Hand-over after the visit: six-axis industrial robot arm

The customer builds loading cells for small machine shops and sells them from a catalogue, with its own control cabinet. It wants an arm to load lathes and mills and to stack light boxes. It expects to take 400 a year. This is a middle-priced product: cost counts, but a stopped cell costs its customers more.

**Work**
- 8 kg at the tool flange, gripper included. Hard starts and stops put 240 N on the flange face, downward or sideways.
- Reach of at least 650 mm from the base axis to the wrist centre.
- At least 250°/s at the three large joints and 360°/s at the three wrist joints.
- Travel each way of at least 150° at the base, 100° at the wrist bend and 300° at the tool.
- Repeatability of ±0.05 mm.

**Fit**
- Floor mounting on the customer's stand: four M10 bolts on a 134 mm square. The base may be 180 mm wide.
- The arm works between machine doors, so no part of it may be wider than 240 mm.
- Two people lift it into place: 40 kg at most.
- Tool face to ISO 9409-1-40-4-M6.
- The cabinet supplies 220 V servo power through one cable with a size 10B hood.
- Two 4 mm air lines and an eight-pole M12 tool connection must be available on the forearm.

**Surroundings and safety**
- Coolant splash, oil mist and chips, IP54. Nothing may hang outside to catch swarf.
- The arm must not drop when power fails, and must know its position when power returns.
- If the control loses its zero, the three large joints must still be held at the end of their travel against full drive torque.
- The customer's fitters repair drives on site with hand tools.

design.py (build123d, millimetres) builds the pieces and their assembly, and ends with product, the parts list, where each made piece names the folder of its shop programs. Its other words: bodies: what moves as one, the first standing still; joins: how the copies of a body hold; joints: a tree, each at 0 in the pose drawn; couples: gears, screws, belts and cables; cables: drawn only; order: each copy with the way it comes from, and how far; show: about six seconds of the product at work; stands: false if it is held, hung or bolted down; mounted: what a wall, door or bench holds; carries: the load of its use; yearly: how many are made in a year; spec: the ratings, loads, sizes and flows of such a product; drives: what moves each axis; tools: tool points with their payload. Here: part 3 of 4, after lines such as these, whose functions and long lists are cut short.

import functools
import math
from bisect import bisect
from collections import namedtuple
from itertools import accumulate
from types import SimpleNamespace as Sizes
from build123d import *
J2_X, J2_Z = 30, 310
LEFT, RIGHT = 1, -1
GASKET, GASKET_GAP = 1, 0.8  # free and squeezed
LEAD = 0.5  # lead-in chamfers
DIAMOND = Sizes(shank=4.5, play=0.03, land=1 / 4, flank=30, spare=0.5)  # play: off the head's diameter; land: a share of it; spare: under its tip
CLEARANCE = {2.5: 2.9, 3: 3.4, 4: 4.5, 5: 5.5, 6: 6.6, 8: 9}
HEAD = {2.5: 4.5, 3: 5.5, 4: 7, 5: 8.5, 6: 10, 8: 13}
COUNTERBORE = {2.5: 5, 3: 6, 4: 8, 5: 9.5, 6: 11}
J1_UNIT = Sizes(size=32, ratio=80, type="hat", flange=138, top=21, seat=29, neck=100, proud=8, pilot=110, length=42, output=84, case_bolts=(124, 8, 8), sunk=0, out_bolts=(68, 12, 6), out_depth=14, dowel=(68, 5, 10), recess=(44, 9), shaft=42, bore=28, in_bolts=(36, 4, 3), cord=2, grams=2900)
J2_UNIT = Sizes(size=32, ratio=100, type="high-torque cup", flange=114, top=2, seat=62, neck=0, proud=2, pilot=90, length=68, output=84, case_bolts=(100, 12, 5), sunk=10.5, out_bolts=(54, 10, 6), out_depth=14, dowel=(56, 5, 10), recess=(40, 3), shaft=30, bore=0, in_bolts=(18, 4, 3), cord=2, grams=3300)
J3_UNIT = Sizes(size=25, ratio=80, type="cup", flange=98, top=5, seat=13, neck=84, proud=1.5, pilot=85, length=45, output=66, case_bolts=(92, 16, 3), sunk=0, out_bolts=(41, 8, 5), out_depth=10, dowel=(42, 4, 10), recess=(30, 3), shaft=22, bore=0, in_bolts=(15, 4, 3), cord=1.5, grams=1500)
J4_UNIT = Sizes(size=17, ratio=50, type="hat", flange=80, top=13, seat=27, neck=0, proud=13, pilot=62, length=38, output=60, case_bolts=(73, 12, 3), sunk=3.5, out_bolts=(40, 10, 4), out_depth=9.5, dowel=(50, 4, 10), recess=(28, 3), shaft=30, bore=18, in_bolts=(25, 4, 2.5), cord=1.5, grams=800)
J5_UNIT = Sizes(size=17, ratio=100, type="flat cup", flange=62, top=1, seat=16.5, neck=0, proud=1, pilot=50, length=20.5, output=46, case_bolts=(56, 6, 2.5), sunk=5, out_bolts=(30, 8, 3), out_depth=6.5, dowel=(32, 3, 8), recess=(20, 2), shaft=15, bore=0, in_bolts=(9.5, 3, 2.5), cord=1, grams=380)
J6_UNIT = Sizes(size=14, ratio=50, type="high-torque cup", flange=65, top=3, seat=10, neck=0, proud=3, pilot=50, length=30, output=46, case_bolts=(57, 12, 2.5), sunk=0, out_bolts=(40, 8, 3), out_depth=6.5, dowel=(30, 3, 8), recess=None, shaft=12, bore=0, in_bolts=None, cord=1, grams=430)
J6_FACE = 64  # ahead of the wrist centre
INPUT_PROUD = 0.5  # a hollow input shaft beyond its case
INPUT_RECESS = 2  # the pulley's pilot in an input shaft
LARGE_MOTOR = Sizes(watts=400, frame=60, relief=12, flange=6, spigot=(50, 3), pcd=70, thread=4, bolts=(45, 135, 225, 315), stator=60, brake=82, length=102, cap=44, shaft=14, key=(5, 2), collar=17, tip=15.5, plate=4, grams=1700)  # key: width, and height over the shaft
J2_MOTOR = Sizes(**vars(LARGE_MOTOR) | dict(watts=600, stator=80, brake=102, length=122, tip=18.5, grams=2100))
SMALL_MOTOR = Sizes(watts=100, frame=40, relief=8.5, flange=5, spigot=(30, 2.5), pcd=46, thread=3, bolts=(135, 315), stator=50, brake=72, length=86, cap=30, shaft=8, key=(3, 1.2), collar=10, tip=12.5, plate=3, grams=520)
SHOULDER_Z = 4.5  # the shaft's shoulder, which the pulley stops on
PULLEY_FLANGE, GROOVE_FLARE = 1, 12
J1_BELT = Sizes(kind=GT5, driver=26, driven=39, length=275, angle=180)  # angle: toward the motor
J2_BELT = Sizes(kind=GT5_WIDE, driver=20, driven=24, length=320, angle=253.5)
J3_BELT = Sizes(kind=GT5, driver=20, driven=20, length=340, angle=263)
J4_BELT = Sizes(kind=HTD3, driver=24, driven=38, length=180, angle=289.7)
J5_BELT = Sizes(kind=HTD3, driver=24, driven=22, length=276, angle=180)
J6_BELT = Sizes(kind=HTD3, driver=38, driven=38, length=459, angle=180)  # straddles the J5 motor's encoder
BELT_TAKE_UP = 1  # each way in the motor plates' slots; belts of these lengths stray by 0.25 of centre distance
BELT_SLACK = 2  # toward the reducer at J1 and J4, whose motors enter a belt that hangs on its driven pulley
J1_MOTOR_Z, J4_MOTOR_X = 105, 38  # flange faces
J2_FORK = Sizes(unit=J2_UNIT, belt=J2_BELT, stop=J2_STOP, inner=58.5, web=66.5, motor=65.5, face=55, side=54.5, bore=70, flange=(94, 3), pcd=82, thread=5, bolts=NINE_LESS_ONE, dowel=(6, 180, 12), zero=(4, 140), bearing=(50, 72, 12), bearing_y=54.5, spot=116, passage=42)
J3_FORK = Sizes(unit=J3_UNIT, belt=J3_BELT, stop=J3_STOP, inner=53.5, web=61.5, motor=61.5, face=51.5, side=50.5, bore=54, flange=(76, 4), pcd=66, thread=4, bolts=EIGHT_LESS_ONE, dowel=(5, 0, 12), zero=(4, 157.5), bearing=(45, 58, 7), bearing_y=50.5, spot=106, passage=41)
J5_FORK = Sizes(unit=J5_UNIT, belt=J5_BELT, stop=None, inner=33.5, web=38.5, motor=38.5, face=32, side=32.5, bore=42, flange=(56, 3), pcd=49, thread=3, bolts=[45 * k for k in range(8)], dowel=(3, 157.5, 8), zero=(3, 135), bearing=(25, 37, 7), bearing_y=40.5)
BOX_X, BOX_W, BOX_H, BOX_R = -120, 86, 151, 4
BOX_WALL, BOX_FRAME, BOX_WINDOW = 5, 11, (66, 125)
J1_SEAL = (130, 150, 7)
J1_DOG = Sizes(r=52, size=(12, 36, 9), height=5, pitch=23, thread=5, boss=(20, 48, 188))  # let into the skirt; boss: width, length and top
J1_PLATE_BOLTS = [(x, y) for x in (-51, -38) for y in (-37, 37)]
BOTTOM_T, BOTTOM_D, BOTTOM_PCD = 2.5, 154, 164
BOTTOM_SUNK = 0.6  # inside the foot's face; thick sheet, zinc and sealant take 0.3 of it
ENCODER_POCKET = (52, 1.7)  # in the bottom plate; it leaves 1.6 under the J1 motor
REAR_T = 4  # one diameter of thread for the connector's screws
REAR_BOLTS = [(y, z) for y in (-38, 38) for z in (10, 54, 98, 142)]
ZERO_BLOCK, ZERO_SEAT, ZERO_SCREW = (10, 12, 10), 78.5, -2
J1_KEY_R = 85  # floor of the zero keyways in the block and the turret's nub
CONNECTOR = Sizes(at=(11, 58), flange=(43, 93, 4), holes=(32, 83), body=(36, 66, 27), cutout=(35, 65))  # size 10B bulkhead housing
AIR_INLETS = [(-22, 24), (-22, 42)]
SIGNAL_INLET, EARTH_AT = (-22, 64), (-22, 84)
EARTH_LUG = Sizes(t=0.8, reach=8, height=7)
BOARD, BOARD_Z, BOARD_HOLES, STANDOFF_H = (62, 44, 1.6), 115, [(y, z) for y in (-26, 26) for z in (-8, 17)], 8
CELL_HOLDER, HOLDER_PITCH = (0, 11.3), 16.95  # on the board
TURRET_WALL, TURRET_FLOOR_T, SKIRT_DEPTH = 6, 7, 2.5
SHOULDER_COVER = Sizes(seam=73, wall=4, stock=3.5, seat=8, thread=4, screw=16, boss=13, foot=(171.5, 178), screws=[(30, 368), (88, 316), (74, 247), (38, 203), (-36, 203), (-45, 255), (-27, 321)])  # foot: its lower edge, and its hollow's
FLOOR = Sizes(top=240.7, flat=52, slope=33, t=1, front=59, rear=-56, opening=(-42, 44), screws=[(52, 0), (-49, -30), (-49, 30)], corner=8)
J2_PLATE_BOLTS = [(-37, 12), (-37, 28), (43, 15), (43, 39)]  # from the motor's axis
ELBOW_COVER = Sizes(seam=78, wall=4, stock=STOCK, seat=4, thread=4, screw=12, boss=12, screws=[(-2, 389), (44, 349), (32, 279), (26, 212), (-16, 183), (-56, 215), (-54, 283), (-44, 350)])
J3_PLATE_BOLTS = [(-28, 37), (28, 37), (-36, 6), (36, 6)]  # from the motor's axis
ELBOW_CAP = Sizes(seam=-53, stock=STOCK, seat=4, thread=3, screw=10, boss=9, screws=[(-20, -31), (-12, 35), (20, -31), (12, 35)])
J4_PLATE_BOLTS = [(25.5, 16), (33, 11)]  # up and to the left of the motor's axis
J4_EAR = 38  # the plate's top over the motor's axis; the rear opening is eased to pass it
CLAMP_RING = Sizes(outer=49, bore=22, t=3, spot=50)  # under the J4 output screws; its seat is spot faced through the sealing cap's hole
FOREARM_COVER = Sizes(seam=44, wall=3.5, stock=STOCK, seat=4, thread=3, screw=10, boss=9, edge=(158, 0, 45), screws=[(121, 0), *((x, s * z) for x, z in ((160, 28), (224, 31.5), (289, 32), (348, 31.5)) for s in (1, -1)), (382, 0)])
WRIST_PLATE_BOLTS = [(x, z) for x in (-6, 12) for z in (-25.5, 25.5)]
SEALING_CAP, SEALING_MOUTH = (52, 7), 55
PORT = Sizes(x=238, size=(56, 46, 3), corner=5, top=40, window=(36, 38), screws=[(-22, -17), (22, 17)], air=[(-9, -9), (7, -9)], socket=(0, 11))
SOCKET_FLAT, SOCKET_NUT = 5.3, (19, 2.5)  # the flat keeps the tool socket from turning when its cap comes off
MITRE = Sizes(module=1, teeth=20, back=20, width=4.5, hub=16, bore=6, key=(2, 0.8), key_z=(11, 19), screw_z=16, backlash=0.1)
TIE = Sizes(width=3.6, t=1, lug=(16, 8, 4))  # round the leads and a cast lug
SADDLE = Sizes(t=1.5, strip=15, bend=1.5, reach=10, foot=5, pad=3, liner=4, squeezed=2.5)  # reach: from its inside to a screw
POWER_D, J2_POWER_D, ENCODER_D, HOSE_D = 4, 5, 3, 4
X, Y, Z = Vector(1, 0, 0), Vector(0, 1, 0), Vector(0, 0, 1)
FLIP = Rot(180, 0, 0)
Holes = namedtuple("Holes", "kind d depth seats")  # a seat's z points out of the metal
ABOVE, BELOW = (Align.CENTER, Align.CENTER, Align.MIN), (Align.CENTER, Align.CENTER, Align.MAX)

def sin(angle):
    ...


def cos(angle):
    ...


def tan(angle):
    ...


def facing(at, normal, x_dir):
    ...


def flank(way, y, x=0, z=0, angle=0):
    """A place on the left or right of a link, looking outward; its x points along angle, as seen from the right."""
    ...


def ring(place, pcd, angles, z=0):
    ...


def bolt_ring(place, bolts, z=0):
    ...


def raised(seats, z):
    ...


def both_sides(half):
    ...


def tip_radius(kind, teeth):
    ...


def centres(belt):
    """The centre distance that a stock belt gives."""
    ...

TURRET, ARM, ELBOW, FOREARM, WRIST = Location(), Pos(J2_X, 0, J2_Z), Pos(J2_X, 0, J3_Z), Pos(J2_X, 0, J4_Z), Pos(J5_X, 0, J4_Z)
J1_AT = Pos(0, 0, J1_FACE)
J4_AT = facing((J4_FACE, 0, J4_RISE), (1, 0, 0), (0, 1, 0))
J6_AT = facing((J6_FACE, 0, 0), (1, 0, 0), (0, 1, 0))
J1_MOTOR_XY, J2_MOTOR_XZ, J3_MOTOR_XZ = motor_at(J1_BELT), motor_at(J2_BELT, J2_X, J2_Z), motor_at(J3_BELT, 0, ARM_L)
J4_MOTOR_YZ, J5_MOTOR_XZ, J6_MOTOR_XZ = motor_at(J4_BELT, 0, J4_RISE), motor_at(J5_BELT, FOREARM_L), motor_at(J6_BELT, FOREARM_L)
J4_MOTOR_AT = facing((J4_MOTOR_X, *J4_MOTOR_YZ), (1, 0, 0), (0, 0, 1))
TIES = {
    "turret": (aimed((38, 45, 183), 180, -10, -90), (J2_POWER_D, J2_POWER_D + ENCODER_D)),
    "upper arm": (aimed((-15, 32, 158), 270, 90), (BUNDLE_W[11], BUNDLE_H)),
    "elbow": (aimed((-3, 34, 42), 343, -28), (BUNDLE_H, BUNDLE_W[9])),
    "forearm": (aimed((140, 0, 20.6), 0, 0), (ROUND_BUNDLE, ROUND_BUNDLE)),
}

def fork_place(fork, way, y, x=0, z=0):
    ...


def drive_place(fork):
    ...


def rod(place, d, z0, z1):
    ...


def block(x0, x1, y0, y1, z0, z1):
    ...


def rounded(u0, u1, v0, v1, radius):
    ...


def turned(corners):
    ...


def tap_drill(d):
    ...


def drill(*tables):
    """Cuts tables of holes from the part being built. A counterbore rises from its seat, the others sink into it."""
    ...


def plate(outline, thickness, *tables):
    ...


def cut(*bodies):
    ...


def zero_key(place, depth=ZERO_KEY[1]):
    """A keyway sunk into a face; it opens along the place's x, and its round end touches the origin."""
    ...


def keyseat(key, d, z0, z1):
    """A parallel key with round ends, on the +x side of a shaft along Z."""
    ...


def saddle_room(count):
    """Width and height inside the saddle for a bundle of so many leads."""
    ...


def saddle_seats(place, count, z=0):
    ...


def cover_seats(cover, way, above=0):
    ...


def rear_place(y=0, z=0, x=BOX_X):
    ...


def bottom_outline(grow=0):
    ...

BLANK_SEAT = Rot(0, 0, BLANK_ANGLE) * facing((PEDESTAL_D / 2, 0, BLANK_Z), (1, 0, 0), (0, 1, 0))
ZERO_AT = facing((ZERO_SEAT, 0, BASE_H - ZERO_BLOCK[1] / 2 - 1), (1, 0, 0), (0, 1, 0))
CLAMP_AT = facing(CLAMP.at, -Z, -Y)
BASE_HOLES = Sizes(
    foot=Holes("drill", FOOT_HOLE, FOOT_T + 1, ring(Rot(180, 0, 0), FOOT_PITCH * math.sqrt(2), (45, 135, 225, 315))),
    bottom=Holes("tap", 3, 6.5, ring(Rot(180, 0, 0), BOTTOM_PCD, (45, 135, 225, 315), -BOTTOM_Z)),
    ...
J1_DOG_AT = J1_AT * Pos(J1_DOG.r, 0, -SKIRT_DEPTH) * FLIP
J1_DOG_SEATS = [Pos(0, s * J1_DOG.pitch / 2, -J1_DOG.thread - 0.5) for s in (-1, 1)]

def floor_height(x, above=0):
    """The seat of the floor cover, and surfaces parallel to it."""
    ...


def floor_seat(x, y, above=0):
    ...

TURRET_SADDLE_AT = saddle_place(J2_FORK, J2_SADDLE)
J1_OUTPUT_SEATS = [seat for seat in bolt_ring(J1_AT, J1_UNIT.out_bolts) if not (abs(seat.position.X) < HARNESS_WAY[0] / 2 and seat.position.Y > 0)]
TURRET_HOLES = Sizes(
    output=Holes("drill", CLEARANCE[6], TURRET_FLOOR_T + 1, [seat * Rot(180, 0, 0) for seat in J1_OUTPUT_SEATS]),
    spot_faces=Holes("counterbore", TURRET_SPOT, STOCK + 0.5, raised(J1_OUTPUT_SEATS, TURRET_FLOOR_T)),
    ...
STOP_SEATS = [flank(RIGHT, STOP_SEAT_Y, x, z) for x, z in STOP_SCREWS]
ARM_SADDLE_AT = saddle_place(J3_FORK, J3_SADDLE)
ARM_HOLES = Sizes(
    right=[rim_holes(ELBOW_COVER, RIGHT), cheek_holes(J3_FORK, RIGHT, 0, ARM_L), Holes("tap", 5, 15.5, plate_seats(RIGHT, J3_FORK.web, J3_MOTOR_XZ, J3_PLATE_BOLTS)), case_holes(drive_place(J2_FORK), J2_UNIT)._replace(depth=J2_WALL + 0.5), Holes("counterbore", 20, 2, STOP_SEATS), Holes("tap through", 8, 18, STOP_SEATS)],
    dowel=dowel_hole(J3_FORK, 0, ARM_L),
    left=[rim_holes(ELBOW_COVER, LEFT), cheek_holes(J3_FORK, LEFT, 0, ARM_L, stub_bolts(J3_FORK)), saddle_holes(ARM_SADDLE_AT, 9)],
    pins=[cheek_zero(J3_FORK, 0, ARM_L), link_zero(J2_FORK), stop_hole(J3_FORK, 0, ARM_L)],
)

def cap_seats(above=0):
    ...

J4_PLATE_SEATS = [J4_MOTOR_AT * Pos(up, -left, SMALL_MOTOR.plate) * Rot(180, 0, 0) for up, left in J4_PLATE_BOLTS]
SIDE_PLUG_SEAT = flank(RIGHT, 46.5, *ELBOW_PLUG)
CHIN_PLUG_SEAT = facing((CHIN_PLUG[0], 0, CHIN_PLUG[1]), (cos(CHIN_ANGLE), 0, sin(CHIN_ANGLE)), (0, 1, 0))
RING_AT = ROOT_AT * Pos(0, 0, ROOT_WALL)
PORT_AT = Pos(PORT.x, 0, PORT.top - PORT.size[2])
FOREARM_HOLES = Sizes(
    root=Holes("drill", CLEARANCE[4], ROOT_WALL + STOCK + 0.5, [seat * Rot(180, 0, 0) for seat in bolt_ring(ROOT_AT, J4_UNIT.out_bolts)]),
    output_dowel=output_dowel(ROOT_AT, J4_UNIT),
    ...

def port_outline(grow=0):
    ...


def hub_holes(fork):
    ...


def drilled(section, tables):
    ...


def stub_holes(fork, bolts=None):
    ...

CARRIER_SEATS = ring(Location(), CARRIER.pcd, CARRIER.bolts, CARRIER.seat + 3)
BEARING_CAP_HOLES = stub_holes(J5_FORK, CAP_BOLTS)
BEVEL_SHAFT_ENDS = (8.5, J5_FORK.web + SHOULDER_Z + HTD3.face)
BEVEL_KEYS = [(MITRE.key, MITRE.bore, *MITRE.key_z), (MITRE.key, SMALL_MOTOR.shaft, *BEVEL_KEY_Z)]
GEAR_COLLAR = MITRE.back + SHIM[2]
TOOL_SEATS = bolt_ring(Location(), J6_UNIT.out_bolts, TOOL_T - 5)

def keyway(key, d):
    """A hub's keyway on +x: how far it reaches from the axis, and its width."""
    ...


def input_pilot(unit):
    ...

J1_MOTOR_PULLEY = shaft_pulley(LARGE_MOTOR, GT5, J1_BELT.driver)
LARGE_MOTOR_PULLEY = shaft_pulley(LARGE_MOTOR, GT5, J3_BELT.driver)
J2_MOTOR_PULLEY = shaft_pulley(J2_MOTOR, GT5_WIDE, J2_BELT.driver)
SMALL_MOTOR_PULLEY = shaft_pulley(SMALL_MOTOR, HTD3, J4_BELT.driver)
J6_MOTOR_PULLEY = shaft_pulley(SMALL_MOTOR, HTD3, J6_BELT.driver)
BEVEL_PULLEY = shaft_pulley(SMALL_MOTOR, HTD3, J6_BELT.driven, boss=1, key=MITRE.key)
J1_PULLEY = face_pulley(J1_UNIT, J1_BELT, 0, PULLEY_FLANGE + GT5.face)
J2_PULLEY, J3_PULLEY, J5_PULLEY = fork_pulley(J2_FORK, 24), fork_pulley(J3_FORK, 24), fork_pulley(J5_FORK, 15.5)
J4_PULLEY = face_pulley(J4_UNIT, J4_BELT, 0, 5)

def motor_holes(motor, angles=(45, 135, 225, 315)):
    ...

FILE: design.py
def motor_plate_outline(motor, corners, radius, bolts, thread, slide, slack=BELT_TAKE_UP):
    """Round the motor's axis. The screws run in slots along the angle slide, toward the reducer; a spring balance pulls the motor away from it to tension the belt."""
    shift = (BELT_TAKE_UP - slack) / 2
    with BuildSketch() as outline:
        Polygon(*corners, align=None)
        fillet(outline.vertices(), radius)
        Circle(motor.spigot[0] / 2 + 0.15, mode=Mode.SUBTRACT)
        with Locations(*((x + shift * cos(slide), y + shift * sin(slide)) for x, y in bolts)):
            SlotCenterToCenter(BELT_TAKE_UP + slack, CLEARANCE[thread], rotation=slide, mode=Mode.SUBTRACT)
    return outline.sketch


def j1_plate_outline():
    half = [(30, 43), (-4, 43), (-4, 30), (-30, 30)]
    return motor_plate_outline(LARGE_MOTOR, [*half, *((x, -y) for x, y in reversed(half))], 5, [(x - J1_MOTOR_XY[0], y) for x, y in J1_PLATE_BOLTS], 5, 0, BELT_SLACK)


def j2_plate_outline():
    corners = [(30, -30), (30, 6), (49, 6), (49, 46), (-36, 46), (-43, 35), (-43, 5), (-30, 5), (-30, -30)]
    return motor_plate_outline(J2_MOTOR, corners, 5, J2_PLATE_BOLTS, 5, 90)


def j3_plate_outline():
    return motor_plate_outline(LARGE_MOTOR, both_sides([(30, -30), (30, -1), (42, -1), (42, 13), (34, 45)]), 5, J3_PLATE_BOLTS, 5, 90)


def j4_plate_outline():
    corners = [(20, 20), (-20, 20), (-20, -20), (30, -20), (J4_EAR, -14), (J4_EAR, -6), (20, -3)]
    return motor_plate_outline(SMALL_MOTOR, corners, 4, [(up, -left) for up, left in J4_PLATE_BOLTS], 3, 0, BELT_SLACK)


def wrist_plate_outline():
    half = [(20.5, 20), (17.8, 23), (17.8, 30), (-11.8, 30), (-11.8, 23), (-20.5, 21)]
    return motor_plate_outline(SMALL_MOTOR, [*half, *((x, -y) for x, y in reversed(half))], 3, WRIST_PLATE_BOLTS, 3, 0)


def make_j1_motor_plate():
    return plate(j1_plate_outline(), LARGE_MOTOR.plate, motor_holes(LARGE_MOTOR))


def make_j2_motor_plate():
    return plate(j2_plate_outline(), J2_MOTOR.plate, motor_holes(J2_MOTOR))


def make_j3_motor_plate():
    return plate(j3_plate_outline(), LARGE_MOTOR.plate, motor_holes(LARGE_MOTOR))


def make_j4_motor_plate():
    return plate(j4_plate_outline(), SMALL_MOTOR.plate, motor_holes(SMALL_MOTOR, SMALL_MOTOR.bolts))


def make_wrist_motor_plate():
    return plate(wrist_plate_outline(), SMALL_MOTOR.plate, motor_holes(SMALL_MOTOR))


def clamp_ring_outline():
    with BuildSketch() as outline:
        Circle(CLAMP_RING.outer / 2)
        Circle(CLAMP_RING.bore / 2, mode=Mode.SUBTRACT)
        with Locations(*bolt_ring(Location(), J4_UNIT.out_bolts)):
            Circle(CLEARANCE[J4_UNIT.out_bolts[2]] / 2, mode=Mode.SUBTRACT)
    return outline.sketch


def make_clamp_ring():
    return plate(clamp_ring_outline(), CLAMP_RING.t)


BOTTOM_SEATS = ring(Rot(180, 0, 0), BOTTOM_PCD, (45, 135, 225, 315))
BOTTOM_HOLES = [Holes("countersink", 6.7, 0, BOTTOM_SEATS), Holes("drill", 3.2, BOTTOM_T + 0.5, BOTTOM_SEATS)]
ENCODER_POCKET_AT = Pos(*J1_MOTOR_XY, BOTTOM_T)


def make_bottom_plate():
    with BuildPart() as part:
        add(plate(bottom_outline(), BOTTOM_T, *BOTTOM_HOLES))
        cut(rod(ENCODER_POCKET_AT, ENCODER_POCKET[0], -ENCODER_POCKET[1], 0))
    return part.part


def on_rear(points, z=0):
    """Places on the connector plate, which is drawn as seen from behind."""
    return [Pos(-y, height, z) for y, height in points]


CONNECTOR_BOLTS = [(CONNECTOR.at[0] + i * CONNECTOR.holes[0] / 2, CONNECTOR.at[1] + j * CONNECTOR.holes[1] / 2) for i in (-1, 1) for j in (-1, 1)]
STANDOFFS_AT = [(y, BOARD_Z + z) for y, z in BOARD_HOLES]
REAR_HOLES = [Holes("tap through", 4, REAR_T + 0.5, on_rear(CONNECTOR_BOLTS, REAR_T)), Holes("ream", 4.2, REAR_T + 0.5, on_rear(STANDOFFS_AT, REAR_T)), Holes("ream", 4, REAR_T + 0.5, on_rear([EARTH_AT], REAR_T))]


def rear_outline():
    with BuildSketch() as outline:
        add(rounded(-BOX_W / 2 - 0.5, BOX_W / 2 + 0.5, 1, BOX_H, BOX_R))
        with Locations(*on_rear(REAR_BOLTS)):
            Circle(CLEARANCE[4] / 2, mode=Mode.SUBTRACT)
    return outline.sketch


def connector_plate_outline():
    with BuildSketch() as outline:
        add(rear_outline())
        with Locations(*on_rear([CONNECTOR.at])):
            RectangleRounded(*CONNECTOR.cutout, 2, mode=Mode.SUBTRACT)
        with Locations(*on_rear(AIR_INLETS)):
            Circle(4.2, mode=Mode.SUBTRACT)
        with Locations(*on_rear([SIGNAL_INLET])):
            Circle(6.2, mode=Mode.SUBTRACT)
    return outline.sketch


def make_connector_plate():
    return plate(connector_plate_outline(), REAR_T, *REAR_HOLES)


def make_rear_gasket():
    with BuildPart() as part:
        with BuildSketch():
            add(rear_outline())
            with Locations((0, BOX_H / 2)):
                RectangleRounded(BOX_WINDOW[0] - 1, BOX_WINDOW[1], 3, mode=Mode.SUBTRACT)
        extrude(amount=-GASKET)
    return part.part

def folded(line, t, radius, width):
    """A strip bent along a line of corners (x, z), which is its underside."""
    with BuildPart() as strip:
        with BuildSketch(Plane.XZ) as section:
            ways = [Vector(*b).sub(Vector(*a)).normalized() for a, b in zip(line, line[1:])]
            ups = [Vector(-w.Y, w.X) for w in (ways[0], *ways, ways[-1])]
            upper = [Vector(*p) + (a + b) * (t / (1 + a.dot(b))) for p, a, b in zip(line, ups, ups[1:])]
            Polygon(*line, *((p.X, p.Y) for p in reversed(upper)), align=None)
            for k in range(1, len(line) - 1):
                upward = ways[k - 1].cross(ways[k]).Z > 0
                for corner, r in ((Vector(*line[k]), radius + t * upward), (upper[k], radius + t * (not upward))):
                    fillet(section.vertices().sort_by_distance(corner)[0], r)
        extrude(amount=width / 2, both=True)
    return strip.part


FLOOR_LINE = [(x, floor_height(x)) for x in (FLOOR.rear, J2_MOTOR_XZ[0] - FLOOR.flat / 2, J2_MOTOR_XZ[0] + FLOOR.flat / 2, FLOOR.front)]
FLOOR_BEND, FLOOR_W = 1.5, 2 * J2_FORK.inner - 1
FLOOR_SEATS = [floor_seat(x, y, FLOOR.t) for x, y in FLOOR.screws]
FLOOR_HOLES = Holes("drill", CLEARANCE[3], FLOOR.t + 0.5, FLOOR_SEATS)


def make_floor_cover():
    with BuildPart() as part:
        add(folded(FLOOR_LINE, FLOOR.t, FLOOR_BEND, FLOOR_W))
        drill(FLOOR_HOLES)
    return part.part


def saddle_line(count):
    width, height = saddle_room(count)
    return both_sides([(-width / 2 - SADDLE.reach - SADDLE.foot, 0), (-width / 2, 0), (-width / 2, height)])


def saddle_screw_holes(count):
    return Holes("drill", CLEARANCE[4], SADDLE.t + 0.5, saddle_seats(Location(), count, SADDLE.t))


def saddle(count):
    with BuildPart() as part:
        add(folded(saddle_line(count), SADDLE.t, SADDLE.bend, SADDLE.strip))
        drill(saddle_screw_holes(count))
    return part.part


def make_harness_clamp():
    return saddle(13)


def make_cable_saddle():
    return saddle(11)


def make_arm_saddle():
    return saddle(9)


PORT_T = PORT.size[2]
PORT_SEATS = [Pos(x, y, PORT_T) for x, y in PORT.screws]
PORT_HOLES = [Holes("countersink", 6.7, 0, PORT_SEATS), Holes("drill", CLEARANCE[3], PORT_T + 0.5, PORT_SEATS)]


def socket_hole():
    with BuildSketch() as hole:
        Circle(6.2)
        split(bisect_by=Plane.YZ.offset(SOCKET_FLAT + 0.2), keep=Keep.BOTTOM)
    return hole.sketch


def port_plate_outline():
    with BuildSketch() as outline:
        add(port_outline())
        with Locations(*PORT.air):
            Circle(4.2, mode=Mode.SUBTRACT)
        with Locations(PORT.socket):
            add(socket_hole(), mode=Mode.SUBTRACT)
    return outline.sketch


def make_port_plate():
    return plate(port_plate_outline(), PORT_T, *PORT_HOLES)


ZERO_BLOCK_SEAT = Pos(0, ZERO_SCREW, 6)
ZERO_BLOCK_KEY = (Location((0, 1.5, ZERO_BLOCK[2]), (0, 0, 90)), ZERO_SEAT + ZERO_BLOCK[2] - J1_KEY_R)
ZERO_BLOCK_HOLES = [Holes("counterbore", COUNTERBORE[2.5], ZERO_BLOCK[2] - 6, [ZERO_BLOCK_SEAT]), Holes("drill", CLEARANCE[2.5], 6.5, [ZERO_BLOCK_SEAT])]


def make_zero_block():
    with BuildPart() as part:
        Box(*ZERO_BLOCK, align=ABOVE)
        cut(zero_key(*ZERO_BLOCK_KEY))
        drill(*ZERO_BLOCK_HOLES)
    return part.part


def make_battery_board():
    with BuildPart() as part:
        with BuildSketch():
            Rectangle(*BOARD[:2])
            with Locations(*BOARD_HOLES, *((CELL_HOLDER[0] + s * HOLDER_PITCH / 2, CELL_HOLDER[1]) for s in (-1, 1))):
                Circle(1.6, mode=Mode.SUBTRACT)
        extrude(amount=BOARD[2])
    return part.part


# Bought units, drawn to their outside sizes

RUNNING = 0.05
BEARING_RIB = 1.5


def unit_depths(unit):
    """The output ring's length, the gear's pitch radius, and the inside of the case's back wall."""
    return max(unit.out_depth + 2.5, unit.proud + 5), 1.27 * unit.size, unit.length - 2


def o_ring_at(unit):
    return -unit.seat - min(2 * unit.cord + 0.5, (unit.length - unit.seat) / 2)


def o_ring_bore(unit):
    return round(unit.pilot - 1.6 * unit.cord, 1)


def reducer_case(unit):
    """Circular spline, the crossed roller bearing's outer ring, and the back wall."""
    (deep, cup, back), out, pilot = unit_depths(unit), unit.output / 2 + RUNNING, unit.pilot / 2
    rib, groove, half = (-deep + 1 - RUNNING, -deep + 2.5 + RUNNING), o_ring_at(unit), 0.7 * unit.cord
    neck = [(unit.neck / 2, -unit.top), (unit.neck / 2, -unit.proud, LEAD)] if unit.neck else []
    rim = [(pilot, -unit.length, LEAD), (pilot, groove - half), (o_ring_bore(unit) / 2, groove - half), (o_ring_bore(unit) / 2, groove + half), (pilot, groove + half), (pilot, -unit.seat), (unit.flange / 2, -unit.seat, 0.3), (unit.flange / 2, -unit.top, LEAD), *neck]
    race = [(out, -unit.proud), (out, rib[1]), (out + BEARING_RIB, rib[1]), (out + BEARING_RIB, rib[0]), (out, rib[0]), (out, -deep - RUNNING)]
    thread, seats = unit.case_bolts[2], bolt_ring(Location(), unit.case_bolts, -unit.top - unit.sunk)
    sunk = [Holes("counterbore", COUNTERBORE[thread], unit.sunk + 1, seats)] if unit.sunk else []
    section = [(unit.shaft / 2 + RUNNING, -unit.length), *rim, *race, (cup + RUNNING, -deep - RUNNING), (cup + RUNNING, -back), (unit.shaft / 2 + RUNNING, -back)]
    return drilled(section, [*sunk, Holes("drill", CLEARANCE[thread], unit.seat - unit.top - unit.sunk + 0.5, seats)])


def output_holes(unit):
    return Holes("tap through", unit.out_bolts[2], unit.out_depth, bolt_ring(Location(), unit.out_bolts))


def reducer_output(unit):
    """Flexspline cup on the crossed roller bearing's inner ring."""
    (deep, cup, back), out, bore = unit_depths(unit), unit.output / 2, unit.shaft / 2 + RUNNING
    face = [(unit.recess[0] / 2, 0, 0.3), (unit.recess[0] / 2, -unit.recess[1]), (bore, -unit.recess[1]), (bore, -deep)] if unit.recess else [(0, 0), (0, -4), (bore, -4), (bore, -deep)]
    section = [(cup - 1, -deep), (cup - 1, 0.5 - back), (cup, 0.5 - back), (cup, -deep), (out, -deep), (out, 1 - deep), (out + BEARING_RIB, 1 - deep), (out + BEARING_RIB, 2.5 - deep), (out, 2.5 - deep), (out, 0, LEAD), *face]
    pcd, d, length = unit.dowel
    return drilled(section, [output_holes(unit), Holes("ream", d, length - DIAMOND.shank + DIAMOND.spare, [Pos(pcd / 2, 0)])])


def input_place(unit):
    """The face of the input shaft that takes the pulley."""
    return Pos(0, 0, -unit.length - INPUT_PROUD) * Rot(180, 0, 0) if unit.bore else Pos(0, 0, -unit.recess[1])


def input_holes(unit):
    return Holes("tap through", unit.in_bolts[2], 7.5, bolt_ring(input_place(unit), unit.in_bolts))


def wave_generator(unit):
    (deep, cup, back), shaft = unit_depths(unit), unit.shaft / 2
    cam = [(shaft, RUNNING - back), (cup - 1 - RUNNING, RUNNING - back), (cup - 1 - RUNNING, min(-back + unit.length / 4, -deep - 1)), (shaft + 2, min(-back + unit.length / 4, -deep - 1)), (shaft + 2, -deep - RUNNING), (shaft, -deep - RUNNING)]
    with BuildPart() as part:
        if unit.in_bolts:
            low, high = -unit.length - INPUT_PROUD * bool(unit.bore), -unit.recess[1] - 0.5 * bool(unit.bore)
            add(turned([(unit.bore / 2, low), (shaft, low), *cam, (shaft, high), (unit.bore / 2, high)]))
            cut(rod(input_place(unit), input_pilot(unit), -INPUT_RECESS, 0))
            drill(input_holes(unit))
        else:
            tip, collar, stub = BEVEL_SHAFT_ENDS[0] - J6_FACE, GEAR_COLLAR - J6_FACE, (MITRE.bore - 0.01) / 2
            add(turned([(0, tip), (stub, tip, LEAD), (stub, collar), (shaft, collar), *cam, (shaft, -4.5), (0, -4.5)]))
            cut(Location((0, 0, -J6_FACE), (0, 0, 180 / MITRE.teeth)) * keyseat(*BEVEL_KEYS[0]))
    return part.part


def o_ring(unit):
    with BuildPart() as part:
        Torus((o_ring_bore(unit) + unit.cord) / 2, unit.cord / 2)
    return part.part


def motor_frame(motor):
    with BuildSketch() as frame:
        Rectangle(motor.frame, motor.frame)
        chamfer(frame.vertices(), motor.relief)
        with PolarLocations(motor.pcd / 2, 4, 45):
            Circle(HEAD[motor.thread] / 2 + 0.6, mode=Mode.SUBTRACT)
    return frame.sketch


def rotor_section(motor, play=0):
    shaft, magnets = motor.collar / 2 + play, motor.frame / 4 + 6 * play
    stack = [(shaft, 6 - motor.stator - play), (magnets, 6 - motor.stator - play), (magnets, -12 + play), (shaft, -12 + play)]
    disc = [(shaft, -motor.stator - 8 - play), (magnets + 2, -motor.stator - 8 - play), (magnets + 2, -motor.stator - 5 + play), (shaft, -motor.stator - 5 + play)]
    return [(0, -motor.brake - 4 - play), (shaft, -motor.brake - 4 - play), *disc, *stack, (shaft, SHOULDER_Z)]


def rotor_room(motor):
    return turned([*rotor_section(motor, RUNNING), (0, SHOULDER_Z)])


def sockets(motor):
    """The plugs of the power and the encoder cable; their z points along the lead."""
    if motor is not SMALL_MOTOR:
        return [facing((motor.frame / 2, y, -(motor.brake + motor.length) / 2), (1, 0, 0), (0, 1, 0)) for y in (7, -7)]
    return [facing((motor.frame / 2, motor.frame / 2 - 3.5, -motor.stator - z), (1, 0, 0), (0, 1, 0)) for z in (6, 15)]


def motor_stator(motor):
    with BuildPart() as part:
        extrude(motor_frame(motor), amount=-motor.stator)
        with BuildSketch():
            RectangleRounded(motor.frame, motor.frame, motor.frame / 10)
        extrude(amount=-motor.flange)
        Cylinder(motor.spigot[0] / 2, motor.spigot[1], align=ABOVE)
        cut(rotor_room(motor))
        drill(Holes("drill", CLEARANCE[motor.thread], motor.flange, ring(Location(), motor.pcd, motor.bolts)))
    return part.part


def motor_brake(motor):
    with BuildPart() as part:
        extrude(Plane.XY.offset(-motor.stator) * motor_frame(motor), amount=motor.stator - motor.brake)
        if motor is SMALL_MOTOR:
            with Locations(*sockets(motor)):
                Box(7, 8, 10, align=BELOW)
        cut(rotor_room(motor))
    return part.part


def motor_encoder(motor):
    with BuildPart() as part:
        add(turned([(0, -motor.length), (motor.cap / 2, -motor.length, 2), (motor.cap / 2, -motor.brake), (0, -motor.brake)]))
        if motor is not SMALL_MOTOR:
            with Locations(*sockets(motor)):
                Box(11, 13, 13, align=BELOW)
        cut(rotor_room(motor))
    return part.part


def motor_rotor(motor):
    with BuildPart() as part:
        add(turned([*rotor_section(motor), (motor.shaft / 2, SHOULDER_Z), (motor.shaft / 2, motor.tip, LEAD), (0, motor.tip)]))
        add(keyseat(motor.key, motor.shaft, SHOULDER_Z + 0.5, motor.tip - 1))
    return part.part


def toothed_belt(belt):
    """Its back; the driven pulley is at the origin and the motor along +x."""
    # Its teeth are left out
    kind, span = belt.kind, centres(belt)
    large, small = tip_radius(kind, belt.driven), tip_radius(kind, belt.driver)
    angle = math.degrees(math.acos((large - small) / span))
    with BuildPart() as part:
        with BuildSketch():
            for grow, mode in ((kind.back, Mode.ADD), (0, Mode.SUBTRACT)):
                a, b = large + grow, small + grow
                with BuildLine():
                    rear = ThreePointArc((a * cos(angle), a * sin(angle)), (-a, 0), (a * cos(angle), -a * sin(angle)))
                    front = ThreePointArc((span + b * cos(angle), -b * sin(angle)), (span + b, 0), (span + b * cos(angle), b * sin(angle)))
                    Line(rear @ 1, front @ 0)
                    Line(front @ 1, rear @ 0)
                make_face(mode=mode)
        extrude(amount=kind.belt / 2, both=True)
    return part.part


MITRE_SCREW = facing((0, MITRE.hub / 2, MITRE.screw_z), Y, X)
MITRE_HOLES = Holes("tap through", 3, MITRE.hub / 2 - 1, [MITRE_SCREW])


def mitre_gear():
    """The cone's apex is the origin; a tooth gap lies on +x."""
    m, pitch = MITRE.module, MITRE.module * MITRE.teeth / 2
    cone = pitch / sin(45)
    toe = 1 - MITRE.width / cone

    def on_back_cone(r, across=0, share=1):
        return Vector(r * cos(45), across, 2 * pitch - r * sin(45)) * share

    def involute(r):
        pressure = math.acos(min(cone * cos(20) / r, 1))
        return math.tan(pressure) - pressure

    flank_points = [(r, (math.pi * m / 2 + MITRE.backlash) / (2 * cone) + involute(r) - involute(cone)) for r in (cone + k * m for k in (-1.25, -0.8, -0.4, 0, 0.5, 1.2))]
    gap = [(r * math.cos(a), s * r * math.sin(a)) for s, points in ((1, flank_points), (-1, flank_points[::-1])) for r, a in points]
    blank = [on_back_cone(cone - 2 * m, 0, toe), on_back_cone(cone + m, 0, toe), on_back_cone(cone + m), on_back_cone(MITRE.hub / 2 / cos(45))]
    with BuildPart() as part:
        add(turned([(MITRE.bore / 2, blank[0].Z), *((p.X, p.Z) for p in blank), (MITRE.hub / 2, MITRE.back), (MITRE.bore / 2, MITRE.back)]))
        cutter = Solid.make_loft([Wire.make_polygon([on_back_cone(r, y, share) for r, y in gap]) for share in (toe - 0.05, 1.05)], ruled=True)
        cut(*(Rot(0, 0, 360 * k / MITRE.teeth) * cutter for k in range(MITRE.teeth)))
        Box(*keyway(MITRE.key, MITRE.bore), 60, align=(Align.MIN, Align.CENTER, Align.CENTER), mode=Mode.SUBTRACT)
        drill(MITRE_HOLES)
    return part.part


def bearing_ring(size, outer):
    bore, outside, width = size
    race = (bore + 0.32 * (outside - bore)) / 2
    return turned([(race, 0), (outside / 2, 0, 0.3), (outside / 2, width, 0.3), (race, width)] if outer else [(bore / 2, 0, 0.3), (race, 0), (race, width), (bore / 2, width, 0.3)])


def shaft_seal():
    shaft, seat, width = J1_SEAL[0] / 2, J1_SEAL[1] / 2, J1_SEAL[2]
    return turned([(seat - 2, 0), (seat, 0, LEAD), (seat, width), (shaft + 2, width), (shaft + 1, 4), (shaft - 0.2, 2.5), (shaft + 1, 1), (shaft + 3, 1), (shaft + 3.5, width - 2), (seat - 2, width - 2)])


def saddle_liner(count):
    """Wrapped once round the bundle, and drawn at its free thickness."""
    width, height = saddle_room(count)
    with BuildPart() as part:
        with BuildSketch(Plane.XZ):
            with Locations((0, height / 2)):
                RectangleRounded(width, height, SADDLE.bend)
                RectangleRounded(width - 2 * SADDLE.liner, height - 2 * SADDLE.liner, SADDLE.bend, mode=Mode.SUBTRACT)
        extrude(amount=SADDLE.strip / 2, both=True)
    return part.part


def cable_tie(bundle):
    """Drawn tight over a lug and under the leads, which run along X."""
    (_, lug, t), (width, height) = TIE.lug, bundle
    r, half, top = min(width, height) / 2 - 1, min(lug, width) / 2, height / 2 + t
    y, z = width / 2 - r, r - height / 2
    angle = math.degrees(math.atan2(top - z, half - y) - math.acos(r / math.hypot(half - y, top - z)))
    with BuildPart() as part:
        with BuildSketch(mode=Mode.PRIVATE) as inside:
            with BuildLine():
                side = CenterArc((y, z), r, -90, 90 + angle)
                Polyline(side @ 1, (half, top), (0, top), (0, z - r), side @ 0)
            make_face()
            mirror(about=Plane.YZ)
        with BuildSketch(Plane.YZ):
            add(inside.sketch)
            offset(amount=TIE.t)
            with Locations((0, top + 2.5)):
                Rectangle(4.5, 4)
            add(inside.sketch, mode=Mode.SUBTRACT)
        extrude(amount=TIE.width / 2, both=True)
    return part.part


def earth_lug():
    with BuildPart() as part:
        with BuildSketch():
            Circle(4)
            SlotCenterPoint((-EARTH_LUG.reach / 2, 0), (0, 0), 4)
            Circle(2.15, mode=Mode.SUBTRACT)
        extrude(amount=EARTH_LUG.t)
        with Locations((-EARTH_LUG.reach, 0)):
            Cylinder(1.8, EARTH_LUG.height, align=ABOVE)
    return part.part


def washer(bore, outside, t):
    return turned([(bore / 2, 0), (outside / 2, 0), (outside / 2, t), (bore / 2, t)])


def pin(d, length):
    return turned([(0, 0), (d / 2, 0, min(LEAD, d / 10)), (d / 2, length, min(LEAD, d / 10)), (0, length)])


def diamond_pin(d, length):
    """Its shank stands on z = 0 and its head hangs below, with the lands along y."""
    head, tip, lead = (d - DIAMOND.play) / 2, DIAMOND.shank - length, min(LEAD, d / 10)
    half_land = DIAMOND.land * d / 2
    ridge = half_land + math.sqrt(head**2 - half_land**2) * tan(DIAMOND.flank)
    with BuildPart() as part:
        add(turned([(0, tip), (head, tip, lead), (head, 0), (d / 2, 0), (d / 2, DIAMOND.shank, lead), (0, DIAMOND.shank)]))
        with BuildSketch():
            Circle(d)
            Polygon((ridge, 0), (0, ridge / tan(DIAMOND.flank)), (-ridge, 0), (0, -ridge / tan(DIAMOND.flank)), align=None, mode=Mode.SUBTRACT)
        extrude(amount=tip, mode=Mode.SUBTRACT)
    return part.part


def pull_dowel(d, length, thread=8):
    """From its outer end, where a thread takes the puller."""
    return turned([(0, -length), (d / 2, -length, LEAD), (d / 2, 0, LEAD), (tap_drill(thread) / 2, 0), (tap_drill(thread) / 2, -2 * thread), (0, -2 * thread)])


def sealing_cap():
    radius, width = SEALING_CAP[0] / 2, SEALING_CAP[1]
    return turned([(0, -1.5), (radius - 2, -1.5), (radius - 2, -width), (radius, -width, LEAD), (radius, 0), (0, 0)])


@functools.cache
def screw(standard, d, length):
    head, hexagon = HEAD[d], {2.5: 2, 3: 2.5, 4: 3, 5: 4, 6: 5, 8: 6}[d]
    shank = [(0, -length), (d / 2, -length, min(0.12 * d, 0.6))]
    top, key, outline = {
        "ISO4762": (d, hexagon, [(d / 2, 0), (head / 2, 0), (head / 2, d, d / 12), (0, d)]),
        "ISO7380": (0.55 * d, 0.65 * d, [(d / 2, 0), (head * 0.52, 0), (head * 0.52, 0.08 * d), (head * 0.45, 0.3 * d), (0.42 * d, 0.55 * d), (0, 0.55 * d)]),
        "ISO10642": (0, 0.65 * d, [(d / 2, -0.615 * d), (1.115 * d, 0), (0, 0)]),
        "ISO4026": (0, d / 2, [(d / 2, 0), (0, 0)]),
    }[standard]
    with BuildPart() as part:
        add(turned(shank + outline))
        with BuildSketch(Plane.XY.offset(top)):
            RegularPolygon(key / 2, 6, major_radius=False)
        extrude(amount=-0.4 * d, mode=Mode.SUBTRACT)
    return part.part


def nut(d, flats, height):
    with BuildPart() as part:
        with BuildSketch():
            RegularPolygon(flats / 2, 6, major_radius=False, rotation=30)
            Circle(d / 2, mode=Mode.SUBTRACT)
        extrude(amount=height)
    return part.part


def supply_connector():
    with BuildPart() as part:
        with BuildSketch():
            RectangleRounded(*CONNECTOR.flange[:2], 4)
            with GridLocations(*CONNECTOR.holes, 2, 2):
                Circle(CLEARANCE[4] / 2, mode=Mode.SUBTRACT)
        extrude(amount=CONNECTOR.flange[2])
        with BuildSketch():
            RectangleRounded(*CONNECTOR.body[:2], 4)
        extrude(amount=CONNECTOR.body[2])
        with BuildSketch(Plane.XY.offset(CONNECTOR.body[2])):
            RectangleRounded(CONNECTOR.body[0] - 5, CONNECTOR.body[1] - 5, 2)
        extrude(amount=-12, mode=Mode.SUBTRACT)
        floor = CONNECTOR.body[2] - 12
        with Locations((0, -10, floor)), GridLocations(4.4, 7, 6, 5):
            Box(1.6, 1.6, 9, align=ABOVE)
        with Locations((0, 19, floor)):
            Box(28, 16, 10, align=ABOVE)
            Box(26, 14, 10, align=ABOVE, mode=Mode.SUBTRACT)
            with GridLocations(3, 6, 8, 2):
                Box(1, 1, 8, align=ABOVE)
        for end in (-1, 1):
            add(rod(facing((0, 0, 17), (0, end, 0), (1, 0, 0)), 6, CONNECTOR.body[1] / 2 - 1, CONNECTOR.body[1] / 2 + 5))
        Box(CONNECTOR.cutout[0] - 2, CONNECTOR.cutout[1] - 3, REAR_T, align=BELOW)
    return part.part


BULKHEAD_L, PORT_OUTLET = 13, (8.5, -11)


def bulkhead(d, flats, bore):
    """A union or socket that a nut holds from behind the plate."""
    with BuildPart() as part:
        add(turned([(bore / 2, -BULKHEAD_L), (d / 2, -BULKHEAD_L, LEAD), (d / 2, 8, LEAD), (bore / 2, 8)]))
        add(nut(d - 1, flats, 3))
        if bore > HOSE_D:
            add(rod(Location(), bore + 1, -BULKHEAD_L, 2))
    return part.part


def elbow_fitting(d, height, bore):
    """Passes up through the port plate; its lead leaves along +x."""
    reach, level = PORT_OUTLET
    with BuildPart() as part:
        add(turned([(0, level - 4), (d / 2 + 1, level - 4, 1), (d / 2 + 1, 0), (d / 2, 0), (d / 2, height, LEAD), (bore / 2, height), (bore / 2, level * (bore == HOSE_D)), (0, level * (bore == HOSE_D))]))
        outlet = facing((0, 0, level), (1, 0, 0), (0, 1, 0))
        add(rod(outlet, 7, 3, reach))
        if bore == HOSE_D:
            cut(rod(outlet, bore - 0.2, 0, reach))
        else:
            cut(block(-d, -SOCKET_FLAT, -d, d, 0, height))
    return part.part


def socket_cap():
    return turned([(6, 0), (9, 0), (9, 7, 1), (0, 7), (0, 5.5), (6, 5.5)])


# Where the pieces stand

J2_DRIVE, J3_DRIVE, J5_DRIVE = ARM * drive_place(J2_FORK), ELBOW * drive_place(J3_FORK), WRIST * drive_place(J5_FORK)
J2_SUPPORT, J3_SUPPORT, J5_SUPPORT = (link * fork_place(fork, LEFT, 0) for link, fork in ((ARM, J2_FORK), (ELBOW, J3_FORK), (WRIST, J5_FORK)))
BEVEL = WRIST * flank(LEFT, 0)
J6_GEAR = WRIST * facing((0, 0, 0), X, Y) * Rot(0, 0, 180 / MITRE.teeth)
REAR = rear_place(x=BOX_X - GASKET_GAP)
BOARD_AT = facing((BOX_X - GASKET_GAP - REAR_T + STANDOFF_H, 0, BOARD_Z), X, Y)
PORT_PLATE = FOREARM * PORT_AT
AIR_OUTLETS = [PORT_PLATE * Pos(*at) * Rot(0, 0, angle) for at, angle in zip(PORT.air, (180, 220))]
SIGNAL_OUTLET = PORT_PLATE * Pos(*PORT.socket) * Rot(0, 0, 180)
EARTH_SEAT = REAR * on_rear([EARTH_AT])[0] * FLIP
SADDLES = {13: CLAMP_AT, 11: TURRET_SADDLE_AT, 9: ARM * ARM_SADDLE_AT}  # by the number of leads
LINKS = {"turret": TURRET, "upper arm": ARM, "elbow": ELBOW, "forearm": FOREARM}
BOTTOM_AT = Pos(0, 0, BOTTOM_SUNK)


def drive(unit, at, motor, plate_at, turn, belt, facing_unit=False):
    """One axis's reducer and motor. turn points the motor's plugs; a motor that faces its reducer has its pulley the other way round."""
    motor_place, kind = plate_at * Rot(0, 0, turn), belt.kind
    pulley_place = motor_place * (Pos(0, 0, SHOULDER_Z) if facing_unit else Pos(0, 0, SHOULDER_Z + kind.face + PULLEY_FLANGE) * FLIP)
    level = SHOULDER_Z + kind.face / 2 + PULLEY_FLANGE * facing_unit
    return Sizes(unit=unit, at=at, motor=motor, plate=plate_at, motor_at=motor_place, pulley=pulley_place, belt=belt, level=level)


J1 = drive(J1_UNIT, J1_AT, LARGE_MOTOR, Pos(*J1_MOTOR_XY, J1_MOTOR_Z), 180, J1_BELT, True)
J2 = drive(J2_UNIT, J2_DRIVE, J2_MOTOR, flank(RIGHT, J2_FORK.motor, *J2_MOTOR_XZ), 0, J2_BELT)
J3 = drive(J3_UNIT, J3_DRIVE, LARGE_MOTOR, ARM * flank(RIGHT, J3_FORK.web, *J3_MOTOR_XZ), -90, J3_BELT)
J4 = drive(J4_UNIT, ELBOW * J4_AT, SMALL_MOTOR, ELBOW * J4_MOTOR_AT, 0, J4_BELT, True)
J5 = drive(J5_UNIT, J5_DRIVE, SMALL_MOTOR, FOREARM * flank(RIGHT, J5_FORK.web, *J5_MOTOR_XZ), 180, J5_BELT)
J6 = drive(J6_UNIT, WRIST * J6_AT, SMALL_MOTOR, FOREARM * flank(LEFT, J5_FORK.web, *J6_MOTOR_XZ), 0, J6_BELT)
AXES = dict(J1=J1, J2=J2, J3=J3, J4=J4, J5=J5, J6=J6)
LARGE, SMALL = (J1, J3), (J4, J5, J6)
BEVEL_PULLEY_AT = BEVEL * Pos(0, 0, J5_FORK.web + SHOULDER_Z - PULLEY_FLANGE)


def outward(place):
    return Plane(place).z_dir


def belt_place(axis, driven):
    motor, normal = (axis.plate * Pos(0, 0, axis.level)).position, outward(axis.plate)
    centre = driven.position + normal * (motor - driven.position).dot(normal)
    return facing(centre, normal, motor - centre)


def within(place, seats, z=0):
    return [place * seat for seat in raised(seats, z)]


def case_screws(axis):
    return bolt_ring(axis.at, axis.unit.case_bolts, -axis.unit.top - axis.unit.sunk)


def motor_screws(axis):
    return [seat * FLIP for seat in ring(axis.motor_at, axis.motor.pcd, axis.motor.bolts, -axis.motor.flange)]


def set_screw(place, spec, shaft, length):
    """Its tip bears on the shaft."""
    return within(place, spec.tables[0].seats, shaft + length - tip_radius(spec.kind, spec.teeth))


def pulley_screws(axis, spec):
    return within(axis.at * input_place(axis.unit), spec.tables[-1].seats)


def zero_plug(support, fork):
    """Its tip shuts the zero hole in the cheek."""
    d, angle = fork.zero
    return ring(support, fork.pcd, [angle], fork.web + d + 1)


def hub_dowel(link, holes, fork):
    d, _, length = fork.dowel
    return link * holes.seats[0] * Pos(0, 0, fork.inner - fork.web) * pin(d, length)


def reducer_dowel(axis):
    pcd, d, length = axis.unit.dowel
    return axis.at * Pos(pcd / 2, 0) * diamond_pin(d, length)


def cover_screws(link, cover):
    return [seat for way in (RIGHT, LEFT) for seat in within(link, cover_seats(cover, way, cover.seat))]


Screws = namedtuple("Screws", "body standard d length seats")
CAP, BUTTON, SUNK, GRUB = "ISO4762", "ISO7380", "ISO10642", "ISO4026"
SMALL_SHAFT = SMALL_MOTOR.shaft / 2
SCREWS = {
    "J1 case screw": Screws("base", CAP, 8, 20, case_screws(J1)),
    "J1 dog screw": Screws("turret", CAP, J1_DOG.thread, 12, within(J1_DOG_AT, J1_DOG_SEATS)),
    "J1 output screw": Screws("turret", CAP, 6, 16, raised(J1_OUTPUT_SEATS, TURRET_FLOOR_T)),
    "J1 pulley screw": Screws("J1 input", CAP, 3, 16, pulley_screws(J1, J1_PULLEY)),
    "J1 motor screw": Screws("base", CAP, 4, 10, motor_screws(J1)),
    "J1 plate screw": Screws("base", CAP, 5, 12, raised(BASE_HOLES.shelf.seats, LARGE_MOTOR.plate)),
    "J1 set screw": Screws("J1 motor", GRUB, 4, 8, set_screw(J1.pulley, J1_MOTOR_PULLEY, LARGE_MOTOR.shaft / 2, 8)),
    "J2 case screw": Screws("upper arm", CAP, 5, 60, case_screws(J2)),
    "J2 output screw": Screws("turret", CAP, 6, 20, within(J2_DRIVE, hub_holes(J2_FORK)[0].seats)),
    "J2 hub screw": Screws("turret", CAP, 5, 12, within(J2_DRIVE, hub_holes(J2_FORK)[2].seats)),
    "J2 stub screw": Screws("turret", CAP, 5, 12, within(J2_SUPPORT, stub_holes(J2_FORK)[0].seats)),
    "J2 pulley screw": Screws("J2 input", CAP, 3, 30, pulley_screws(J2, J2_PULLEY)),
    "J2 motor screw": Screws("turret", BUTTON, 4, 10, motor_screws(J2)),
    "J2 plate screw": Screws("turret", CAP, 5, 12, raised(TURRET_HOLES.right[2].seats, J2_MOTOR.plate)),
    "J2 set screw": Screws("J2 motor", GRUB, 4, 5, set_screw(J2.pulley, J2_MOTOR_PULLEY, J2_MOTOR.shaft / 2, 5)),
    "J2 stop screw": Screws("upper arm", CAP, 8, 16, within(ARM, STOP_SEATS)),
    "J2 zero plug": Screws("turret", GRUB, 5, 5, zero_plug(J2_SUPPORT, J2_FORK)),
    "J3 case screw": Screws("elbow", CAP, 3, 16, case_screws(J3)),
    "J3 output screw": Screws("upper arm", CAP, 5, 16, within(J3_DRIVE, hub_holes(J3_FORK)[0].seats)),
    "J3 hub screw": Screws("upper arm", CAP, 4, 12, within(J3_DRIVE, hub_holes(J3_FORK)[2].seats)),
    "J3 stub screw": Screws("upper arm", CAP, 4, 12, within(J3_SUPPORT, stub_holes(J3_FORK)[0].seats)),
    "J3 pulley screw": Screws("J3 input", CAP, 3, 30, pulley_screws(J3, J3_PULLEY)),
    "J3 motor screw": Screws("upper arm", CAP, 4, 10, motor_screws(J3)),
    "J3 plate screw": Screws("upper arm", CAP, 5, 12, within(ARM, ARM_HOLES.right[2].seats, LARGE_MOTOR.plate)),
    "J3 set screw": Screws("J3 motor", GRUB, 4, 5, set_screw(J3.pulley, LARGE_MOTOR_PULLEY, LARGE_MOTOR.shaft / 2, 5)),
    "J3 zero plug": Screws("upper arm", GRUB, 5, 5, zero_plug(J3_SUPPORT, J3_FORK)),
    "J4 case screw": Screws("elbow", CAP, 3, 16, case_screws(J4)),
    "J4 output screw": Screws("forearm", CAP, 4, 20, bolt_ring(FOREARM * RING_AT, J4_UNIT.out_bolts, CLAMP_RING.t)),
    "J4 pulley screw": Screws("J4 input", CAP, 2.5, 10, pulley_screws(J4, J4_PULLEY)),
    "J4 motor screw": Screws("elbow", CAP, 3, 8, motor_screws(J4)),
    "J4 plate screw": Screws("elbow", CAP, 3, 10, within(ELBOW, J4_PLATE_SEATS, SMALL_MOTOR.plate)),
    "J4 set screw": Screws("J4 motor", GRUB, 3, 4, set_screw(J4.pulley, SMALL_MOTOR_PULLEY, SMALL_SHAFT, 4)),
    "J5 case screw": Screws("wrist", CAP, 2.5, 16, case_screws(J5)),
    "J5 output screw": Screws("forearm", CAP, 3, 10, within(J5_DRIVE, hub_holes(J5_FORK)[0].seats)),
    "J5 hub screw": Screws("forearm", CAP, 3, 8, within(J5_DRIVE, hub_holes(J5_FORK)[2].seats)),
    "J5 cap screw": Screws("forearm", CAP, 3, 8, within(J5_SUPPORT, BEARING_CAP_HOLES[0].seats)),
    "J5 pulley screw": Screws("J5 input", CAP, 2.5, 20, pulley_screws(J5, J5_PULLEY)),
    "J5 motor screw": Screws("forearm", CAP, 3, 8, motor_screws(J5)),
    "J5 plate screw": Screws("forearm", CAP, 3, 8, within(FOREARM, FOREARM_HOLES.sides[RIGHT][2].seats, SMALL_MOTOR.plate)),
    "J5 set screw": Screws("J5 motor", GRUB, 3, 4, set_screw(J5.pulley, SMALL_MOTOR_PULLEY, SMALL_SHAFT, 4)),
    "J5 zero plug": Screws("forearm", GRUB, 4, 4, zero_plug(J5_SUPPORT, J5_FORK)),
    "J6 case screw": Screws("wrist", CAP, 2.5, 12, case_screws(J6)),
    "J6 output screw": Screws("flange", CAP, 3, 12, within(J6.at, TOOL_SEATS)),
    "J6 motor screw": Screws("forearm", CAP, 3, 8, motor_screws(J6)),
    "J6 plate screw": Screws("forearm", CAP, 3, 8, within(FOREARM, FOREARM_HOLES.sides[LEFT][2].seats, SMALL_MOTOR.plate)),
    "J6 set screw": Screws("J6 motor", GRUB, 3, 4, set_screw(J6.pulley, J6_MOTOR_PULLEY, SMALL_SHAFT, 4)),

    "J6 gear screw": Screws("J6 input", GRUB, 3, 4, within(J6_GEAR, [MITRE_SCREW], (MITRE.bore - MITRE.hub) / 2 + 4)),
    "Bevel gear screw": Screws("bevel shaft", GRUB, 3, 4, within(BEVEL, [MITRE_SCREW], (MITRE.bore - MITRE.hub) / 2 + 4)),
    "Bevel pulley screw": Screws("bevel shaft", GRUB, 3, 4, set_screw(BEVEL_PULLEY_AT, BEVEL_PULLEY, SMALL_SHAFT, 4)),
    "Carrier screw": Screws("wrist", CAP, 2.5, 8, within(BEVEL, CARRIER_SEATS)),
    "Clamp screw": Screws("base", CAP, 4, 8, saddle_seats(SADDLES[13], 13, SADDLE.t)),
    "Bottom screw": Screws("base", SUNK, 3, 8, within(BOTTOM_AT, BOTTOM_SEATS)),
    "Rear screw": Screws("base", BUTTON, 4, 10, within(REAR, on_rear(REAR_BOLTS, REAR_T))),
    "Connector screw": Screws("base", CAP, 4, 8, within(REAR, on_rear(CONNECTOR_BOLTS, REAR_T + CONNECTOR.flange[2]))),
    "Board screw": Screws("base", BUTTON, 3, 6, [BOARD_AT * Pos(y, z, BOARD[2]) for y, z in BOARD_HOLES]),
    "Zero block screw": Screws("base", CAP, 2.5, 10, [ZERO_AT * ZERO_BLOCK_SEAT]),
    "Base blanking screw": Screws("base", BUTTON, 4, 5, [BLANK_SEAT]),
    "Floor cover screw": Screws("turret", BUTTON, 3, 6, FLOOR_SEATS),
    "Turret saddle screw": Screws("turret", CAP, 4, 8, saddle_seats(SADDLES[11], 11, SADDLE.t)),
    "Arm saddle screw": Screws("upper arm", CAP, 4, 8, saddle_seats(SADDLES[9], 9, SADDLE.t)),
    "Shoulder cover screw": Screws("turret", CAP, SHOULDER_COVER.thread, SHOULDER_COVER.screw, cover_screws(TURRET, SHOULDER_COVER)),
    "Elbow cover screw": Screws("upper arm", CAP, ELBOW_COVER.thread, ELBOW_COVER.screw, cover_screws(ARM, ELBOW_COVER)),
    "Forearm cover screw": Screws("forearm", CAP, FOREARM_COVER.thread, FOREARM_COVER.screw, cover_screws(FOREARM, FOREARM_COVER)),
    "Elbow cap screw": Screws("elbow", CAP, ELBOW_CAP.thread, ELBOW_CAP.screw, within(ELBOW, cap_seats(ELBOW_CAP.seat))),
    "Elbow blanking screw": Screws("elbow", BUTTON, 4, 5, [ELBOW * SIDE_PLUG_SEAT]),
    "Belt gauge plug": Screws("elbow", BUTTON, 6, 6, [ELBOW * CHIN_PLUG_SEAT]),
    "Port plate screw": Screws("forearm", SUNK, 3, 8, within(PORT_PLATE, PORT_SEATS)),
}


def screws(name):
    _, standard, d, length, seats = SCREWS[name]
    return [seat * screw(standard, d, length) for seat in seats]


def copies(name, count=None):
    return [f"{name}-{k + 1}" for k in range(count or len(SCREWS[name].seats))]


# Harness. Thirteen leads rise through J1 as one bundle, in which each keeps its slot; two leave it in the turret, two in the arm and two in the elbow.
# They are single robot leads for 450 degrees of twist each way in 0.5 m, greased but where they are gripped. Between the grips on its two sides
# J1's 170 degrees spread over at least 340 mm, J2's 110 over 263, J3's 120 over 164 and J4's 160 over 208: 250, 210, 365 and 385 degrees in 0.5 m.
# At J3 the bundle runs in an acetal liner, and leaves it through a gap of 16 over the J4 motor.

BEND = 3.2  # of a single lead, in diameters
TIGHT, EASY, WIDE = 17, 26, 40  # the bundle's bends
CHANNEL_Z, CHANNEL_END = 173, 24  # where the bundle lies under the J2 motor, and where that motor's leads leave it
ORANGE, GREEN, GREY, AIR_BLUE = "orange rubber", "green rubber", "grey rubber", "light blue rubber"
FOREARM_ROLL = 113  # the bundle's lay in the forearm's tie, which leaves it untwisted at J4's zero
GROUP_MIDDLE = {13: 1.55, 11: 0, 9: 1}  # across, from the middle of the seven leads that reach the forearm


def ahead(place, run):
    return (place * Pos(0, 0, run)).position


def rounded_way(corners):
    """Stations (body, point, direction) along corners (body, point, radius): the ends and the middle of each bend."""
    points = [Vector(point) for _, point, _ in corners]
    ways = [(b - a).normalized() for a, b in zip(points, points[1:])]
    stations = [(corners[0][0], points[0], ways[0])]
    for (body, _, radius), point, before, after in zip(corners[1:], points[1:], ways, ways[1:]):
        half = before.get_angle(after) / 2
        reach, middle = radius * tan(half), point + (after - before).normalized() * (radius / cos(half) - radius)
        stations += [(body, point - before * reach, before), *[(body, middle, (before + after).normalized())] * (half > 15), (body, point + after * reach, after)]
    return [*stations, (corners[-1][0], points[-1], ways[-1])]


def stretch(start, corners, end):
    """The bundle from one grip to the next, as (body, place, twist in radians a mm). A place's z lies along the bundle and its x across."""
    stations = rounded_way([(corners[0][0], start.position, 0), *corners, (corners[-1][0], end.position, 0)])
    across, run = [Plane(start).x_dir], [0]
    for (_, p, before), (_, q, after) in zip(stations, stations[1:]):
        between = (before + after).normalized()
        across.append(across[-1] - between * (2 * across[-1].dot(between)))
        run.append(run[-1] + (q - p).length)
    twist = across[-1].get_signed_angle(Plane(end).x_dir, outward(end)) / run[-1]
    return [(body, facing(point, way, x) * Rot(0, 0, twist * s), math.radians(twist)) for (body, point, way), x, s in zip(stations, across, run)]


def saddle_grip(count):
    return SADDLES[count] * facing((-GROUP_MIDDLE[count], 0, saddle_room(count)[1] / 2), -Y, X)


def tie_grip(link, along, across, middle=0):
    return LINKS[link] * TIES[link][0] * facing(across * -middle, along, across)


def trunk():
    """The bundle's stretches, by the link in which each ends."""
    base, turret, arm = (saddle_grip(count) for count in (13, 11, 9))
    channel = facing((-GROUP_MIDDLE[13], CHANNEL_END, CHANNEL_Z), Y, X)
    in_arm, in_elbow, in_forearm = tie_grip("upper arm", X, Y), tie_grip("elbow", -X, Z, GROUP_MIDDLE[9]), tie_grip("forearm", X, Y) * Rot(0, 0, FOREARM_ROLL)
    x, j3, j4 = channel.position.X, ELBOW.position, FOREARM.position
    # Its corners
    loop = [("base", ahead(base, 26), EASY), ("base", (64, -11, 34), EASY), ("base", (38, -53, 28), EASY), ("base", (x, -53, 58), EASY), ("base", (x, 0, 58), TIGHT), ("turret", (x, 0, CHANNEL_Z), TIGHT)]
    ramp = [("turret", ahead(channel, 22), TIGHT), ("turret", ahead(turret, -44), TIGHT)]
    shoulder = [("turret", ahead(turret, 14), WIDE), ("turret", (J2_X, 80, J2_Z), TIGHT + 3), ("upper arm", (J2_X, 25, J2_Z), TIGHT + 3), ("upper arm", (2, 28, 355), EASY), ("upper arm", ahead(in_arm, -37), WIDE)]
    window = [("upper arm", ahead(in_arm, 23), TIGHT), ("upper arm", ahead(arm, -19), TIGHT)]
    elbow = [("upper arm", ahead(arm, 31), WIDE), ("upper arm", j3 + (4, 79, -9), TIGHT), ("elbow", j3 + (-1, 59, 8), TIGHT), ("elbow", j3 + (4, 39, 8), TIGHT), ("elbow", ahead(in_elbow, -18), TIGHT)]
    tube = [("elbow", ahead(in_elbow, 16), TIGHT), ("elbow", j4 + (-48, 2, 0), TIGHT), ("forearm", j4 + (108, 0, 0), TIGHT), ("forearm", ahead(in_forearm, -11), TIGHT)]
    return {
        "turret": stretch(base, loop, channel),
        "upper arm": stretch(channel, ramp, turret)[1:] + stretch(turret, shoulder, in_arm)[1:],
        "elbow": stretch(in_arm, window, arm)[1:] + stretch(arm, elbow, in_elbow)[1:],
        "forearm": stretch(in_elbow, tube, in_forearm)[1:],
    }


def loose(body, d, start, way, end):
    """A single lead's stations between two places whose z point along it. way: the run from the one, free corners, and the run to the other."""
    first, *corners, last = way
    points = [start.position, ahead(start, first), *(Vector(corner) + LINKS.get(body, Location()).position for corner in corners), ahead(end, last), end.position]
    return rounded_way([(body, point, BEND * d) for point in points])


def through_tie(layer, before, after):
    """Two corners that lay a lead of the J2 motor through the turret's tie."""
    return [(TIES["turret"][0] * Pos(x, 0, layer)).position for x in (before, -after)]


def cable(d, finish, stations):
    return {"d": d, "finish": finish, "through": [[body, [round(v, 3) for v in point], [round(v, 4) for v in way]] for body, point, way in stations]}


def plug(axis, k):
    return axis.motor_at * sockets(axis.motor)[k]


def outlet(fitting):
    return fitting * facing((PORT_OUTLET[0], 0, PORT_OUTLET[1]), X, Y)


def pin_of(y, z):
    """Behind the supply connector, from its middle."""
    return facing((BOX_X - GASKET_GAP, CONNECTOR.at[0] + y, CONNECTOR.at[1] + z), X, Y)
